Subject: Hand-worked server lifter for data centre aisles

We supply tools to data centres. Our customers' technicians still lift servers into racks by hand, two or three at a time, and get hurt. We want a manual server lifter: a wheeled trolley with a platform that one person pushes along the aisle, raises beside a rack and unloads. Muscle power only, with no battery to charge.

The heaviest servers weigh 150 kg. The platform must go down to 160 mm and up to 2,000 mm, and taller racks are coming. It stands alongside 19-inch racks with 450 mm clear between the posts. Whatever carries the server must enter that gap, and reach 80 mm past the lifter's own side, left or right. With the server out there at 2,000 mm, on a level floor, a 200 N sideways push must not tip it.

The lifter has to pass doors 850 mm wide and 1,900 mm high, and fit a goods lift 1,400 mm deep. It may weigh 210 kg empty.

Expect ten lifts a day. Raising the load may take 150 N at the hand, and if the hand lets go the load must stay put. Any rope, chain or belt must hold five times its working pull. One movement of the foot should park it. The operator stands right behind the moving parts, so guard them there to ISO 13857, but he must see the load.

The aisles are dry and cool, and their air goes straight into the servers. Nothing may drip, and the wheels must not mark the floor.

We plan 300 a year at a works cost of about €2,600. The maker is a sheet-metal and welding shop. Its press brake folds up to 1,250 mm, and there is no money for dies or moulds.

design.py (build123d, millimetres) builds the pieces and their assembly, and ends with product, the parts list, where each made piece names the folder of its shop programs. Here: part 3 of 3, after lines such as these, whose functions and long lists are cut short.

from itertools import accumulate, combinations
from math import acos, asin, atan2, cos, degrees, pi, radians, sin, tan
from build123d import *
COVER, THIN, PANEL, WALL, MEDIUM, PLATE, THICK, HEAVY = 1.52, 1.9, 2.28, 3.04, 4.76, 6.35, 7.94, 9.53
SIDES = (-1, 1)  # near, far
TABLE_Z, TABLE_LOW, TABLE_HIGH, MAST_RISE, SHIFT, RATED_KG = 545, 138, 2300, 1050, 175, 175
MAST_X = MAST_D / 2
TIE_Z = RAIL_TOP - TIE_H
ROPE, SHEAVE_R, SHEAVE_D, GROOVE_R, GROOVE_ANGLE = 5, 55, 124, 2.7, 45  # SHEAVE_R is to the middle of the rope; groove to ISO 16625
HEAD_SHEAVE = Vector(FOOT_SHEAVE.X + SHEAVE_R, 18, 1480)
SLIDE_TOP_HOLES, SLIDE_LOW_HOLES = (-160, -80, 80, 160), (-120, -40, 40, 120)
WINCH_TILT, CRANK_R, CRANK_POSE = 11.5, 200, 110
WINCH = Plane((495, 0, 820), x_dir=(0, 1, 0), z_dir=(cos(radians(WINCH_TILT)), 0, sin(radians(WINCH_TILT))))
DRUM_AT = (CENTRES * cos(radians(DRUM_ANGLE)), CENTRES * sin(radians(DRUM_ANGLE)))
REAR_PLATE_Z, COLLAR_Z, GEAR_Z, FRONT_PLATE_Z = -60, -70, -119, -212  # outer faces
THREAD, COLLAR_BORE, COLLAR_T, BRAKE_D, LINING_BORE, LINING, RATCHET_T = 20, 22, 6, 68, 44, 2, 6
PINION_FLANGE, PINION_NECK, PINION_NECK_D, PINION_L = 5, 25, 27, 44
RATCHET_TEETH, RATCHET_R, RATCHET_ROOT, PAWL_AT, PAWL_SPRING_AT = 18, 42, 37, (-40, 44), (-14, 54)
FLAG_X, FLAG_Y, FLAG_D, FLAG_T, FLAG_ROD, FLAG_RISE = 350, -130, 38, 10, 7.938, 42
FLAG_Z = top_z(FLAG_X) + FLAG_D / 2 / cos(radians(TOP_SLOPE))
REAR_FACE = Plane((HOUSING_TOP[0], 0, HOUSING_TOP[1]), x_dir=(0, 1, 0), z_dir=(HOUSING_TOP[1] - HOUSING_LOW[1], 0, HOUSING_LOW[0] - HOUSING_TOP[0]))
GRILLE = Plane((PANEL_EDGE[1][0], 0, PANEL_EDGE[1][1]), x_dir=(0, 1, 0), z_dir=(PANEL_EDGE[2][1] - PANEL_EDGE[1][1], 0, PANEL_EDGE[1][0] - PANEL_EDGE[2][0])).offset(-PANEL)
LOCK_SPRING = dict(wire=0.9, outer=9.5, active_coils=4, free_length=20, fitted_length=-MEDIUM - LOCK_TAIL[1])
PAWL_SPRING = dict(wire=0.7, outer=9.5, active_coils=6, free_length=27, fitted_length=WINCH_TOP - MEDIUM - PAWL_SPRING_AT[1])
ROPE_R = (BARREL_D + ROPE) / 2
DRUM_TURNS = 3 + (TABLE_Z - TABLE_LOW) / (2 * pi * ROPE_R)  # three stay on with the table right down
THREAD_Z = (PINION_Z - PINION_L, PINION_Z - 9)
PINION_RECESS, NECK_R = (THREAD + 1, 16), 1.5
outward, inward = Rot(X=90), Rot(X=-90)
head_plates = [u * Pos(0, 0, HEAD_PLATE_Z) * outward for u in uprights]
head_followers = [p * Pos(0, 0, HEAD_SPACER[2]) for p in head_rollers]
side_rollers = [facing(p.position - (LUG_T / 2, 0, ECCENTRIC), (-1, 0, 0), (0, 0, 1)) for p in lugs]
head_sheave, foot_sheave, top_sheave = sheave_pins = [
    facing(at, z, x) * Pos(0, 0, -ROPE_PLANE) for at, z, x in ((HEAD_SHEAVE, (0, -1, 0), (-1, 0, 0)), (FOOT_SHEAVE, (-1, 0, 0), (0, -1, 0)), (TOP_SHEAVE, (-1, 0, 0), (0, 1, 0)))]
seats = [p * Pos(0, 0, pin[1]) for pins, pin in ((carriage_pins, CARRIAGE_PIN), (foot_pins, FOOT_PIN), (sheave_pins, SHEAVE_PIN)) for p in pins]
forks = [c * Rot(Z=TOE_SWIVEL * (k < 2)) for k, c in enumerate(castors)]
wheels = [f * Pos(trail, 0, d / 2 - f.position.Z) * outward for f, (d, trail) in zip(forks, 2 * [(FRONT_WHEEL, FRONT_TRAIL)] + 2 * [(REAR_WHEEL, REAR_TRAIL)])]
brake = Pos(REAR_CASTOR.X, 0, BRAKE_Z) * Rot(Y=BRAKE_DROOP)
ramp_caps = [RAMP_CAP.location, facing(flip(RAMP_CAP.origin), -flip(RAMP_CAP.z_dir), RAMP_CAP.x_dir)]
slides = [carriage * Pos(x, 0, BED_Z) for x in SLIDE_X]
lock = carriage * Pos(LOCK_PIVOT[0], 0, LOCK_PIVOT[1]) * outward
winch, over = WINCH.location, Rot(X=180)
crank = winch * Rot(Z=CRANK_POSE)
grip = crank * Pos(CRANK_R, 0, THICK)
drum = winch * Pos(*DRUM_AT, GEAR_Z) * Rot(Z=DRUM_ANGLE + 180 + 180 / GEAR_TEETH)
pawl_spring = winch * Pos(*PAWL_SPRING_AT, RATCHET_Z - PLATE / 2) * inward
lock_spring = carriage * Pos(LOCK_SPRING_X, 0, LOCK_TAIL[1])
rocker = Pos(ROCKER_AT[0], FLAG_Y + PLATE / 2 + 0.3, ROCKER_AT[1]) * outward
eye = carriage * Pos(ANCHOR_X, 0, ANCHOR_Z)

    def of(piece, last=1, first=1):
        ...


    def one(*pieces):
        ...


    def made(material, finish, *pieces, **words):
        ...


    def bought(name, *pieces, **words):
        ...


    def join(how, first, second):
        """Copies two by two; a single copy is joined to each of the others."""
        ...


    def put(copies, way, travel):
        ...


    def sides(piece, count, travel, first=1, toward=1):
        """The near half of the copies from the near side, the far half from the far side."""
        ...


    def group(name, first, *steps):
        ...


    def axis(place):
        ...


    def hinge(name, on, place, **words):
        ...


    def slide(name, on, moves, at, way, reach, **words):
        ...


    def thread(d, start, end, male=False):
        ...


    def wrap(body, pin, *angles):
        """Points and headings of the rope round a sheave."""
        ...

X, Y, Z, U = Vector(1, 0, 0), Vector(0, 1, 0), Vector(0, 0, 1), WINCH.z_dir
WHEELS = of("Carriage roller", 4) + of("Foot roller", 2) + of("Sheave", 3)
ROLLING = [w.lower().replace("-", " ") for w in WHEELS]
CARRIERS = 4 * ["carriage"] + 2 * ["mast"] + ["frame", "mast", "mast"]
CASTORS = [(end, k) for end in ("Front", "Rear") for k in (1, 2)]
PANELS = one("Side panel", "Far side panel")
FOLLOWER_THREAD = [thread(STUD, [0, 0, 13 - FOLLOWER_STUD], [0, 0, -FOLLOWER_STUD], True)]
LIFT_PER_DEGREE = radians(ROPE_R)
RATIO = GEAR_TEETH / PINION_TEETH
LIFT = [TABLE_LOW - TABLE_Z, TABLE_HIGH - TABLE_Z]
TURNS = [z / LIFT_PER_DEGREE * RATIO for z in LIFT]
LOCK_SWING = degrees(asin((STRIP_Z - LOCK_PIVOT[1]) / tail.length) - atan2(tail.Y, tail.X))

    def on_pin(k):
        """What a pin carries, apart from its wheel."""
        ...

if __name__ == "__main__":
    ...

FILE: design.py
    def fit_wheel(k):
        way, wheel = axis(seats[k - 1]), WHEELS[k - 1]
        pin, pin_nut, inner, *rest = on_pin(k)
        steps = [put([rest.pop(0)], way, 10)] if k in (5, 6) else []
        steps += [put([pin], way, 40), put([pin_nut], -way, 22), group(wheel, [wheel], put([inner, f"Bearing outer ring-{k}"], -way if k < 5 else way, 30)), put([f"@{wheel}"], way, 25)]
        if k < 7:
            return steps + [put([piece], way, 15) for piece in rest]
        cover, spacer, keeper, washer, centre, corner = rest
        return steps + [put([spacer, keeper], way, 30), put([cover], way, 30), put([washer], way, 10), put([centre, corner], way, 35)]

    def fit_head(k):
        """A head plate is built on the bench, and goes on from outside."""
        out, pair = axis(head_plates[k - 1]), lambda piece: of(piece, 2 * k, 2 * k - 1)
        return [group(f"head {k}", [f"Head plate-{k}"], put(pair("Stop bar"), -out, 10), put(pair("Roller spacer"), -out, 10),
                      put(pair("Head roller stud") + pair("Head roller outer ring"), -out, 30), put(pair("Head roller nut, thread lock"), out, 15)),
                put([f"Head pad-{k}"], out, 20), put([f"Shim-{k + 2}"], out, 10), put([f"@head {k}"], out, 40), put(of("Head plate screw, thread lock", 4 * k, 4 * k - 3), out, 20)]

    def fit_side(k, s):
        return [group(f"side {k}", [PANELS[k - 1]], put([f"Handle-{k}"], -Y * s, 60)), put([f"@side {k}"], Y * s, 160)]

    def fit_castor(end, k):
        parts = [f"{end} {p}-{k}" for p in ("castor top", "castor fork", "wheel", "tyre") + ("castor cam",) * (end == "Rear")]
        return put(parts, -Z, 60)

    product = {
        "name": "Manual server lifter with platform",
        "yearly": 300,
        "pieces": {
            **made("mild steel S235", "black paint", "Leg", "Ramp", "Rear beam", "Front cross member", "Rear cross member", "Toe", "Skirt boss",
                   "Base plate", "Head tie", "Rocker lug", "Handle", "Winch plate", "Head plate", "Stop bar", "Stop lug", "Top tie", "Carriage plate", "Heel", "Roller lug", "Striker",
                   "Arm", "Notched strip", "Crank hub", "Crank arm", "Flag rod"),
            **made("structural steel S355", "black paint", "Upright", "Side panel", "Far side panel", "Back plate", "Grille", "Castor plate", "Rail", "Ridge", "Head cheek", "Head flange",
                   "Hanger", "Foot tie", "Carriage cheek", "Anchor bar", "Main beam", "Front beam"),
            **made("steel DC01", "black paint", "Housing", "Housing top", "Rope cover", "Rope cover side", "Near skirt", "Far skirt", "Ramp cap", "Back cover"),
            **made("steel DC01", "yellow paint", "Head guard", "Sheave guard"),
            **made("mild steel S235", "red paint", "Brake hub"),
            **made("structural steel S355", "red paint", "Brake bar"),
            **made("mild steel S235", "zinc steel", "Roller spacer", "Sheave ring", "Rope keeper", "Front cheek", "Drum guard", "Winch cheek", "Winch spacer", "Barrel", "Drum cheek",
                   "Shaft sleeve", "Flag rocker"),
            **made("structural steel S355", "zinc steel", "Rope clamp"),
            **made("alloy steel 42CrMo4", "zinc steel", "Drum gear", "Collar", "Carriage pin", "Foot pin", "Sheave pin"),  # bought tempered to 30 HRC
            **made("steel C45", "zinc steel", "Carriage roller", "Foot roller", "Sheave", "Drum axle", "Ratchet wheel", "Pawl", "Pawl pivot", "Brake axle"),
            **made("steel C45", "zinc steel", "Drive shaft", threads=[thread(THREAD, [0, 0, THREAD_Z[0]], [0, 0, THREAD_Z[1]], True)]),
            **made("steel C45", "zinc steel", "Pinion", threads=[thread(THREAD, [0, 0, -PINION_RECESS[1]], [0, 0, -PINION_L])]),
            **made("stainless steel 304", "stainless steel", "Table", "Front strip", "Rear strip", "Lock bracket", "Lock guide", "Lock lever", "Lock spacer"),
            **made("stainless spring steel 301", "stainless steel", "Lock spring", "Pawl spring"),
            **made("PTFE", "white plastic", "Head pad", "Thrust pad"),
            **made("PC", "clear", "Pane"),
            **made("acetal (POM)", "yellow plastic", "Flag"),
            **made("PA12", "black plastic", "Ridge cap", "Lock grip", "Crank grip"),
            **bought("swivel castor 100, top plate, 200 kg", "Front castor top", "Front castor fork", finish="zinc steel", material="steel"),
            **bought("swivel castor 100, top plate, 200 kg", "Front wheel", finish="aluminium", material="aluminium"),
            **bought("swivel castor 100, top plate, 200 kg", "Front tyre", finish="#8a5a40 plastic", material="polyurethane"),
            **bought("central-lock swivel castor 125 with brake, hexagon 11.1, 200 kg", "Rear castor top", "Rear castor fork", "Rear castor cam", finish="zinc steel", material="steel"),
            **bought("central-lock swivel castor 125 with brake, hexagon 11.1, 200 kg", "Rear wheel", finish="aluminium", material="aluminium"),
            **bought("central-lock swivel castor 125 with brake, hexagon 11.1, 200 kg", "Rear tyre", finish="#8a5a40 plastic", material="polyurethane"),
            **bought("two-way ball slide 43 x 22 x 370 with end stops, 175 each way, 4 kN", "Slide runner", finish="zinc steel", material="steel"),
            **bought("two-way ball slide 43 x 22 x 370 with end stops, 175 each way, 4 kN", "Slide channel", finish="zinc steel", material="steel",
                     threads=[thread(6, [0, y, 0], [0, y, 8]) for y in SLIDE_LOW_HOLES]),
            **bought("BEARING 6204", "Bearing inner ring", "Bearing outer ring"),
            **bought("sealed cam follower KR 30, stud M12 x 1.5", "Head roller stud", finish="blackened steel", material="steel", threads=FOLLOWER_THREAD),
            **bought("sealed cam follower KR 30, stud M12 x 1.5", "Head roller outer ring", finish="steel", material="bearing steel 100Cr6"),
            **bought("sealed eccentric cam follower CFE 12, 30 x 14, stud M12 x 1.5", "Side roller stud", finish="blackened steel", material="steel", threads=FOLLOWER_THREAD),
            **bought("sealed eccentric cam follower CFE 12, 30 x 14, stud M12 x 1.5", "Side roller outer ring", finish="steel", material="bearing steel 100Cr6"),
            **bought("shim washer 13 x 24 x 1", "Shim", finish="steel", material="steel"),
            **bought("moulded brake lining, ring 68 x 44 x 2", "Friction washer", finish="brown plastic", material="resin-bonded friction material", grams=8),
            **bought("PTFE-lined flanged bush 16 x 18 x 6", "Bush", finish="steel", material="steel"),
            **bought("PTFE-lined flanged bush 16 x 18 x 17", "Drum bush", finish="steel", material="steel"),
            **bought("PTFE-lined bush 20 x 23 x 5", "Ratchet bush", finish="steel", material="steel"),
            **bought("weld nut DIN 929 M8", "Winch nut", finish="black paint", material="steel", threads=[thread(8, [0, 0, 0], [0, 0, 6.5])]),
            **bought("weld nut DIN 929 M10", "Head nut", finish="black paint", material="steel", threads=[thread(10, [0, 0, 0], [0, 0, 8])]),
            **bought("rubber buffer 40 x 25, M8 stud", "Buffer, thread lock", finish="black rubber", material="rubber", threads=[thread(8, [0, 0, 0], [0, 0, 20], True)]),
            **bought("eye bolt M10, grade 8, 1 t", "Eye bolt, thread lock", finish="zinc steel", material="steel", threads=[thread(10, [0, 0, 0], [0, 0, -17], True)]),
            **bought("wire rope 5 mm 7x19, 16 kN: swaged thimble eye", "Rope eye", finish="zinc steel", material="steel"),
            **bought("wire rope 5 mm 7x19, 16 kN: drum end", "Rope end", finish="zinc steel", material="steel"),
            **bought("shoulder screw ISO 7379 12 x 90, M10", "Grip spindle", finish="blackened steel", material="steel", threads=[thread(10, [0, 0, 0], [0, 0, -16], True)]),
            **bought("shoulder screw ISO 7379 8 x 8, M6", "Rocker pivot, thread lock", finish="blackened steel", material="steel", threads=[thread(6, [0, 0, 0], [0, 0, -11], True)]),
            **bought("spring pin ISO 8752 4 x 20", "Sleeve pin", finish="blackened steel", material="spring steel"),
            **bought("spring pin ISO 8752 3 x 30", "Flag stop pin", "Axle pin", finish="blackened steel", material="spring steel"),
            **bought("large washer ISO 7093 M8", "Guard washer", "Roller washer", finish="zinc steel", material="steel"),
            **bought("large washer ISO 7093 M16", "Stop washer", finish="zinc steel", material="steel"),  # also keeps the rope out of the teeth
            **bought("NYLON M5", "Pane washer"),
            **bought("printed rating plate 100 x 60, self-adhesive", "Rating plate", finish="aluminium", material="aluminium"),
            **bought("ISO7380 M4x16", "Flag screw, thread lock"),
            **bought("ISO7380 M5x8", "Cover screw", "Pane screw"),
            **bought("ISO7380 M5x10", "Strip screw, thread lock", "Spring guide screw, thread lock"),
            **bought("ISO7380 M5x12", "Runner screw"),
            **bought("ISO7380 M5x30", "Keeper screw, thread lock"),
            **bought("ISO7380 M6x12", "Channel screw"),
            **bought("ISO7380 M8x12", "Castor screw, thread lock", "Roller screw, thread lock"),
            **bought("ISO7380 M8x14", "Foot tie screw, thread lock"),
            **bought("ISO7380 M8x16", "Skirt screw", "Guard screw, thread lock"),
            **bought("ISO4762 M6x20", "Clamp screw, thread lock"),
            **bought("ISO4762 M6x10", "Head plate screw, thread lock", finish="blackened steel"),
            **bought("ISO4762 M6x30", "Crank screw, thread lock"),
            **bought("ISO4762 M6x75", "Lock pivot screw"),
            **bought("ISO4762 M8x20", "Winch screw, thread lock"),
            **bought("ISO4762 M8x40", "Pawl bolt"),
            **bought("ISO4762 M8x90", "Drum bolt, thread lock"),
            **bought("ISO4762 M8x160", "Winch bolt"),
            **bought("ISO4762 M10x25", "Head bolt, thread lock"),
            **bought("ISO4026 M6x8", "Set screw, thread lock"),
            **bought("ISO7089 M8", "Pawl washer"),
            **bought("ISO7089 M12", "Side roller washer"),
            **bought("ISO4035 M10", "Spindle nut"),
            **bought("ISO4035 M12x1.5", "Head roller nut, thread lock", "Side roller nut, thread lock", finish="blackened steel"),
            **bought("ISO4032 M12", "Pin nut, thread lock"),
            **bought("ISO7040 M6", "Lock nut"),
            **bought("ISO7040 M8", "Pawl nut"),
            **bought("CLINCH M5", "Clinch nut"),
        },
        "bodies": {
            "frame": one("Base plate"),
            "mast": of("Rail", 2) + of("Ridge", 2) + of("Ridge cap", 2) + of("Stop lug", 4) + of("Buffer, thread lock", 2) + of("Foot tie screw, thread lock", 4)
            + one("Top tie", "Hanger", "Foot tie") + [c for k in (5, 6, 8, 9) for c in on_pin(k)],
            "carriage": of("Carriage cheek", 2) + of("Arm", 2) + of("Strip screw, thread lock", 2) + of("Slide channel", 2) + of("Channel screw", 8)
            + of("Striker", 2) + of("Roller lug", 4) + of("Side roller stud", 4) + of("Side roller washer", 4) + of("Side roller nut, thread lock", 4)
            + one("Carriage plate", "Anchor bar", "Eye bolt, thread lock", "Rope eye", "Heel", "Main beam", "Front beam", "Notched strip") + [c for k in (1, 2, 3, 4) for c in on_pin(k)],
            "table": of("Slide runner", 2) + of("Runner screw", 8) + of("Lock spacer", 2) + of("Lock guide", 2)
            + one("Table", "Front strip", "Rear strip", "Lock bracket", "Lock pivot screw", "Lock nut", "Lock spring"),
            "lock": one("Lock lever", "Lock grip"),
            "crank": of("Friction washer", 2) + one("Drive shaft", "Collar", "Pinion", "Stop washer", "Shaft sleeve", "Sleeve pin", "Crank hub", "Crank arm", "Crank screw, thread lock", "Grip spindle", "Spindle nut"),
            "grip": one("Crank grip"),
            "ratchet": one("Ratchet wheel", "Ratchet bush"),
            "pawl": one("Pawl"),
            "drum": of("Drum bush", 2) + of("Drum bolt, thread lock", 4) + of("Clamp screw, thread lock", 2) + one("Drum gear", "Barrel", "Drum cheek", "Rope end", "Rope clamp"),
            "rocker": one("Flag rocker"),
            "flag": one("Flag rod", "Flag stop pin", "Flag", "Flag screw, thread lock"),
            "brake": of("Brake hub", 2) + of("Axle pin", 2) + of("Set screw, thread lock", 2) + of("Rear castor cam", 2) + one("Brake axle", "Brake bar"),
            **{name: [wheel, f"Bearing outer ring-{k}"] for k, (name, wheel) in enumerate(zip(ROLLING, WHEELS), 1)},
            **{f"{place.lower()} roller {k}": [f"{place} roller outer ring-{k}"] for place in ("Head", "Side") for k in (1, 2, 3, 4)},
            **{f"{end.lower()} swivel {k}": [f"{end} castor fork-{k}"] for end, k in CASTORS},
            **{f"{end.lower()} wheel {k}": [f"{end} wheel-{k}", f"{end} tyre-{k}"] for end, k in CASTORS},
        },
        "joins": [  # steel is MIG welded, sheet with stitches; stainless is TIG welded
            *[j for a, b in (("Upright", "Leg"), ("Leg", "Toe"), ("Leg", "Ramp"), ("Upright", "Ramp"), ("Ramp", "Rear beam"), ("Rear beam", "Castor plate"),
                             ("Rail", "Ridge"), ("Carriage cheek", "Striker")) for j in join("weld", of(a, 2), of(b, 2))],
            *[j for a, b in (("Base plate", "Upright"), ("Front cross member", "Leg"), ("Rear cross member", "Rear beam"), ("Rear cross member", "Castor plate"),
                             ("Head tie", "Upright"), ("Back plate", "Upright"), ("Head tie", "Handle"), ("Head tie", "Head nut"), ("Housing top", "Handle"),
                             ("Top tie", "Rail"), ("Carriage plate", "Carriage cheek"),
                             ("Anchor bar", "Carriage cheek"), ("Main beam", "Carriage cheek"), ("Main beam", "Arm"), ("Front beam", "Arm"), ("Brake bar", "Brake hub"),
                             ("Front strip", "Lock guide"))
              for j in join("weld", one(a), of(b, 2))],
            *[j for a in (of("Upright", 2), of("Handle", 2), one("Rear cross member"), one("Winch plate"), one("Housing"), one("Housing top"), one("Head tie"), one("Grille"))
              for j in join("weld", a, PANELS)],
            *[[f"{a}-1", f"{b}-1", "weld"] for a, b in (
                ("Front cross member", "Rocker lug"), ("Housing", "Housing top"), ("Back plate", "Housing top"), ("Housing top", "Rope cover"), ("Housing top", "Rope cover side"),
                ("Rope cover", "Rope cover side"), ("Top tie", "Hanger"), ("Head cheek", "Head flange"), ("Carriage cheek", "Heel"), ("Table", "Front strip"),
                ("Table", "Rear strip"), ("Table", "Lock bracket"), ("Front cheek", "Drum guard"), ("Crank hub", "Crank arm"),
                ("Grille", "Housing top"), ("Grille", "Rope cover"), ("Grille", "Rope cover side"))],
            *join("weld", sorted(2 * of("Leg", 2)), of("Skirt boss", 4)),
            *join("weld", sorted(2 * of("Rail", 2)), of("Stop lug", 4)),
            *join("weld", sorted(2 * of("Head plate", 2)), of("Stop bar", 4)),
            *join("weld", sorted(2 * of("Carriage cheek", 2)), of("Roller lug", 4)),
            *join("weld", of("Striker", 2), of("Roller lug", 4)[1::2]),
            *join("weld", one("Winch plate"), of("Winch nut", 3)),
            *join("weld", one("Near skirt", "Far skirt"), of("Ramp cap", 2)),
            *join("glue", of("Ridge", 2), of("Ridge cap", 2)),
            *join("press", one("Brake axle"), of("Axle pin", 2)),
            *join("press", one("Housing"), of("Clinch nut", 4)),
            *join("press", WHEELS, of("Bearing outer ring", 9)),
            *join("press", of("Foot pin", 2), of("Thrust pad", 2)),
            *join("press", one("Front cheek", "Winch cheek"), of("Bush", 2)),
            *join("press", one("Barrel"), of("Drum bush", 2)),
            *join("press", one("Ratchet wheel"), one("Ratchet bush")),
            *join("press", one("Drive shaft", "Drive shaft", "Shaft sleeve", "Flag rod"), one("Collar", "Sleeve pin", "Sleeve pin", "Flag stop pin")),
            *join("glue", one("Collar", "Pinion"), of("Friction washer", 2)),
            *join("glue", one("Lock lever"), one("Lock grip")),
            *join("glue", one("Back cover"), one("Rating plate")),
            *join("linked", one("Eye bolt, thread lock", "Barrel"), one("Rope eye", "Rope end")),
        ],
        "joints": [
            hinge("crank", "frame", winch * over, range=TURNS, holds_by=one("Pawl", "Ratchet wheel")),
            hinge("ratchet", "crank", winch * over, holds_by=one("Friction washer", "Ratchet wheel")),
            hinge("pawl", "frame", winch * Pos(*PAWL_AT), range=[0, 12]),  # the teeth lift it 7; it has no stop above, only its spring
            hinge("grip", "crank", grip),
            hinge("drum", "frame", drum),
            slide("lift", "frame", "carriage", [MAST_X, 0, TABLE_Z], Z, LIFT),
            slide("mast", "frame", "mast", [MAST_X, 0, TIE_Z], Z, [0, MAST_RISE]),
            # The lock holds at every notch, and the end stops are inside the slides
            slide("shift", "carriage", "table", slides[0].position, Y, [-SHIFT, SHIFT], after={"lock": LOCK_SWING}, holds_by=one("Lock lever", "Notched strip")),
            hinge("lock", "table", lock, range=[0, LOCK_SWING]),
            hinge("rocker", "frame", rocker, range=[0, 14]),
            slide("flag", "frame", "flag", [FLAG_X, FLAG_Y, FLAG_Z], Z, [0, FLAG_RISE]),
            hinge("brake", "frame", brake * inward, range=[0, 30], holds_by=one("Rear castor cam", "Rear castor top")),  # detent, stops and pads are inside the castors
            *[hinge(*words) for words in zip(ROLLING, CARRIERS, seats)],
            *[hinge(f"head roller {k}", "frame", place) for k, place in enumerate(head_followers, 1)],
            *[hinge(f"side roller {k}", "carriage", place) for k, place in enumerate(side_rollers, 1)],
            *[hinge(f"{end.lower()} swivel {k}", "frame", place) for (end, k), place in zip(CASTORS, forks)],
            *[hinge(f"{end.lower()} wheel {k}", f"{end.lower()} swivel {k}", place) for (end, k), place in zip(CASTORS, wheels)],
        ],
        "stops": [
            {"joint": "lift", "at": LIFT[0], "between": one("Carriage cheek", "Foot tie")},
            {"joint": "mast", "at": 0, "between": one("Rail", "Base plate")},
            {"joint": "mast", "at": MAST_RISE, "between": one("Stop lug", "Stop bar")},
            {"joint": "lock", "at": 0, "between": one("Lock lever", "Lock bracket")},
            {"joint": "lock", "at": LOCK_SWING, "between": one("Lock lever", "Front strip")},
            {"joint": "rocker", "at": 0, "between": one("Flag rocker", "Back plate")},
            {"joint": "flag", "at": 0, "between": one("Flag", "Housing top")},
            {"joint": "flag", "at": FLAG_RISE, "between": one("Flag stop pin", "Housing top")},
        ],
        "couples": [
            {"follows": "drum", "drive": "crank", "ratio": 1 / RATIO, "between": one("Drum gear", "Pinion")},
            {"follows": "lift", "drive": "drum", "ratio": LIFT_PER_DEGREE, "cable": True},
        ],
        "followers": [
            {"joint": "mast", "between": one("Buffer, thread lock", "Striker", "Carriage cheek"), "toward": -1},
            {"joint": "pawl", "between": one("Pawl", "Ratchet wheel"), "toward": -1},
            {"joint": "rocker", "between": one("Flag rocker", "Heel"), "toward": -1},
            {"joint": "flag", "between": one("Flag rod", "Flag rocker"), "toward": -1},
        ],
        "springs": [
            {"copy": "Lock spring-1", "from": ["lock", lock_spring.position], "to": ["table", lock_spring.position + Z * LOCK_SPRING["fitted_length"]]},
            {"copy": "Pawl spring-1", "from": ["pawl", pawl_spring.position], "to": ["frame", pawl_spring.position + WINCH.y_dir * PAWL_SPRING["fitted_length"]]},
        ],
        "cables": [{"d": ROPE, "finish": "zinc steel", "through": [
            ["drum", (drum * Pos(0, 0, -HEAVY - (DRUM_TURNS + 0.5) * ROPE)).position - Y * ROPE_R, WINCH.y_dir],
            ["frame", WINCH.from_local_coords((HEAD_SHEAVE.Y, DRUM_AT[1] + 70, GEAR_Z - HEAVY - (DRUM_TURNS + 0.5) * ROPE)), WINCH.y_dir],
            *wrap("frame", head_sheave, 180 + WINCH_TILT, 230, 270, 315, 360),
            *wrap("mast", foot_sheave, 180, 225, 270, 315, 360),
            *wrap("mast", top_sheave, 180, 225, 270, 315, 360),
            ["carriage", (eye * Pos(0, 0, 86)).position, -Z]]}],
        "order": [
            # The frame is welded, then coated
            {"put": one("Base plate")},
            put(of("Upright", 2), Z, 50), *sides("Leg", 2, 50), put(one("Front cross member"), X, 120), put(one("Back plate"), X, 200), put(of("Toe", 2), -X, 80),
            put(of("Ramp", 2), Z, 50), put(of("Rear beam", 2), X, 80), put(one("Rear cross member"), X, 50), put(of("Castor plate", 2), -Z, 30), *sides("Skirt boss", 4, 40),
            put(one("Rocker lug"), X, 40), group("head tie", one("Head tie"), put(of("Head nut", 2), X, 15)), put(["@head tie"], X, 50),
            *fit_side(1, -1), group("winch plate", one("Winch plate"), put(of("Winch nut", 3), -U, 15)), put(["@winch plate"], Y, 100),
            group("housing", one("Housing"), put(of("Clinch nut", 4), -REAR_FACE.z_dir, 10), put(one("Housing top"), Z, 50)), {"put": ["@housing"], "path": [Y * 70, X * 400]},
            put(one("Grille"), Y, 500), *fit_side(2, 1), group("rope cover", one("Rope cover"), put(one("Rope cover side"), Y, 20)), put(["@rope cover"], X, 300),
            # Castors, brake bar, flag and skirts
            *[fit_castor(end, k) for end, k in CASTORS], *[{"put": of("Castor screw, thread lock", 16)[k::2], "path": [-Z * 12.5, Y * s * 60]} for k, s in enumerate(SIDES)],
            group("brake bar", one("Brake bar"), put(of("Brake hub", 2), -X, 20)), put(["@brake bar"], X, 80), put(one("Brake axle"), -Y, 650), put(of("Set screw, thread lock", 2), -axis(brake), 15),
            put(of("Axle pin", 2), axis(brake), 40),
            put(one("Flag rocker"), X, 100), put(one("Rocker pivot, thread lock"), -Y, 25), put(one("Flag rod"), Z, 850), {"put": one("Flag stop pin"), "path": [X * 25, Y * 50, X * 130]},
            put(one("Flag"), -Y, 20), put(one("Flag screw, thread lock"), -Y, 20),
            group("near skirt", one("Near skirt"), put(one("Ramp cap"), axis(ramp_caps[0]), 20)), put(["@near skirt"], -Y, 160),
            group("far skirt", one("Far skirt"), put(["Ramp cap-2"], -axis(ramp_caps[1]), 20)), put(["@far skirt"], Y, 160), *sides("Skirt screw", 4, 25),

            # The carriage runs into the inner frame from below, and both are lowered into the mast
            group("inner frame", one("Top tie"), *sides("Rail", 2, 60), put(one("Hanger"), -Z, 30), *sides("Ridge", 2, 30), *sides("Stop lug", 4, 30),
                  put(of("Ridge cap", 2), Z, 30), put(of("Buffer, thread lock", 2), -Z, 20), *fit_wheel(9),
                  group("carriage", one("Anchor bar"), *sides("Carriage cheek", 2, 30), put(one("Heel"), Y, 30), put(one("Carriage plate"), -X, 30), put(one("Main beam"), -X, 60),
                        put(of("Arm", 2), -X, 30), put(one("Front beam"), Z, 60), *sides("Roller lug", 4, 20), put(of("Striker", 2), Z, 20),
                        put(of("Side roller stud", 4) + of("Side roller outer ring", 4), -X, 30), put(of("Side roller washer", 4), X, 15), put(of("Side roller nut, thread lock", 4), X, 15),
                        *[step for k in (1, 2, 3, 4) for step in fit_wheel(k)],
                        put(one("Eye bolt, thread lock"), Z, 25), {"put": one("Rope eye"), "in_place": "threaded"}),
                  put(["@carriage"], -Z, 950), *fit_wheel(5), *fit_wheel(6),
                  group("foot tie", one("Foot tie"), *fit_wheel(8)), put(["@foot tie"], -Z, 160), put(of("Foot tie screw, thread lock", 4), X, 20)),
            put(["@inner frame"], Z, 1700), *fit_head(1), *fit_head(2),
            group("head sheave", one("Head cheek"), put(one("Head flange"), X, 10), *fit_wheel(7)), {"put": ["@head sheave"], "path": [-X * 8, -Z * 112, -X * 300]},
            put(one("Head bolt, thread lock"), -X, 150), {"put": ["Head bolt, thread lock-2"], "path": [-X * 28, -Z * 120, -X * 150]},
            {"put": one("Pane"), "path": [GRILLE.z_dir * 6, GRILLE.y_dir * 320]}, put(of("Pane washer", 4), GRILLE.z_dir, 10), put(of("Pane screw", 4), GRILLE.z_dir, 15),
            # The winch is stacked upright on the bench, proof-loaded there
            group("winch", one("Front cheek"), put(one("Drum guard"), U, 20), put(one("Bush"), U, 20),
                  group("drum", one("Barrel"), put(one("Drum bush"), U, 25), put(["Drum bush-2"], -U, 25), put(one("Drum gear"), U, 20), put(one("Drum cheek"), -U, 20),
                        put(of("Drum bolt, thread lock", 4), U, 100), {"put": one("Rope end"), "in_place": "wound"}, put(one("Rope clamp"), U, 15), put(of("Clamp screw, thread lock", 2), U, 25)),
                  put(["@drum"], WINCH.y_dir, 120), put(one("Drum axle"), U, 140), put(one("Shaft sleeve"), U, 110), put(one("Stop washer"), -Y, 60),
                  group("drive", one("Drive shaft"), put(one("Collar"), -U, 160), put(one("Friction washer"), -U, 160),
                        group("ratchet", one("Ratchet wheel"), put(one("Ratchet bush"), U, 15)), put(["@ratchet"], -U, 160),
                        group("pinion", one("Pinion"), put(["Friction washer-2"], U, 10)), put(["@pinion"], -U, 140)),
                  put(["@drive"], U, 130), put(one("Sleeve pin"), Plane(crank).y_dir, 30), put(of("Winch spacer", 3), U, 160),
                  group("winch cheek", one("Winch cheek"), put(["Bush-2"], -U, 15), put(one("Spring guide screw, thread lock"), WINCH.y_dir, 15), put(one("Pawl spring"), -WINCH.y_dir, 20),
                        put(one("Pawl pivot"), -U, 30), put(one("Pawl"), -U, 20), put(one("Pawl washer"), -U, 10), put(one("Pawl bolt"), -U, 50), put(one("Pawl nut"), U, 20)),
                  put(["@winch cheek"], U, 130), put(of("Winch bolt", 3), U, 180)),
            {"put": ["@winch"], "path": [U * 12, -Y * 24 - WINCH.y_dir * 15, U * 290]}, put(of("Winch screw, thread lock", 3), U, 230),
            put(one("Back cover"), U, 90), put(of("Cover screw", 4), REAR_FACE.z_dir, 15), put(one("Rating plate"), X, 15),
            group("crank", one("Crank arm"), put(one("Crank hub"), -U, 15), put(one("Crank grip"), U, 15), put(one("Grip spindle"), U, 125), put(one("Spindle nut"), -U, 15)),
            put(["@crank"], U, 50), put(one("Crank screw, thread lock"), Plane(crank).y_dir, 50),
            # The table goes on with its slides and lock
            put(one("Notched strip"), -X, 60), put(of("Strip screw, thread lock", 2), -X, 20),
            group("table", one("Table"), put(one("Front strip", "Rear strip", "Lock bracket"), -Z, 30), put(of("Lock guide", 2), -Z, 30),
                  put(one("Slide channel", "Slide runner"), -Z, 30), put(["Slide channel-2", "Slide runner-2"], -Z, 30), put(of("Runner screw", 8), -Z, 35),
                  put(one("Lock spring"), -Z, 30), group("lock", one("Lock lever"), put(one("Lock grip"), -X, 45), *sides("Lock spacer", 2, 10)), put(["@lock"], -Z, 40),
                  put(one("Lock pivot screw"), -Y, 85), put(one("Lock nut"), Y, 15)),
            put(["@table"], Z, 80), put(of("Channel screw", 8), -Z, 70),
        ],
        "rolls": {"along": X, "wheels": [[f"{end.lower()} wheel {k}", f"{end} tyre-{k}"] for end, k in CASTORS]},
        "show": [
            {"move": {"brake": 30}, "seconds": 0.4},
            {"move": {"crank": TURNS[1]}, "seconds": 2.4, "steady": True},
            {"move": {"lock": LOCK_SWING}, "seconds": 0.2},
            {"move": {"shift": -SHIFT}, "seconds": 0.6},
            {"move": {"shift": 0}, "seconds": 0.5},
            {"move": {"lock": 0}, "seconds": 0.2},
            {"move": {"crank": TURNS[0], "ratchet": TURNS[1] - TURNS[0]}, "seconds": 2.4, "steady": True},
        ],
        "carries": [{"on": one("Table"), "newtons": round(RATED_KG * 9.81)}],
        "spec": {"size": [1150, 640, 1705], "grams": 185000, "rated_kg": RATED_KG,
                 "work": [{"drive": "crank", "by": "arm", "out": "lift", "travel": TABLE_HIGH - TABLE_LOW, "newtons": round(RATED_KG * 9.81)}]},
    }
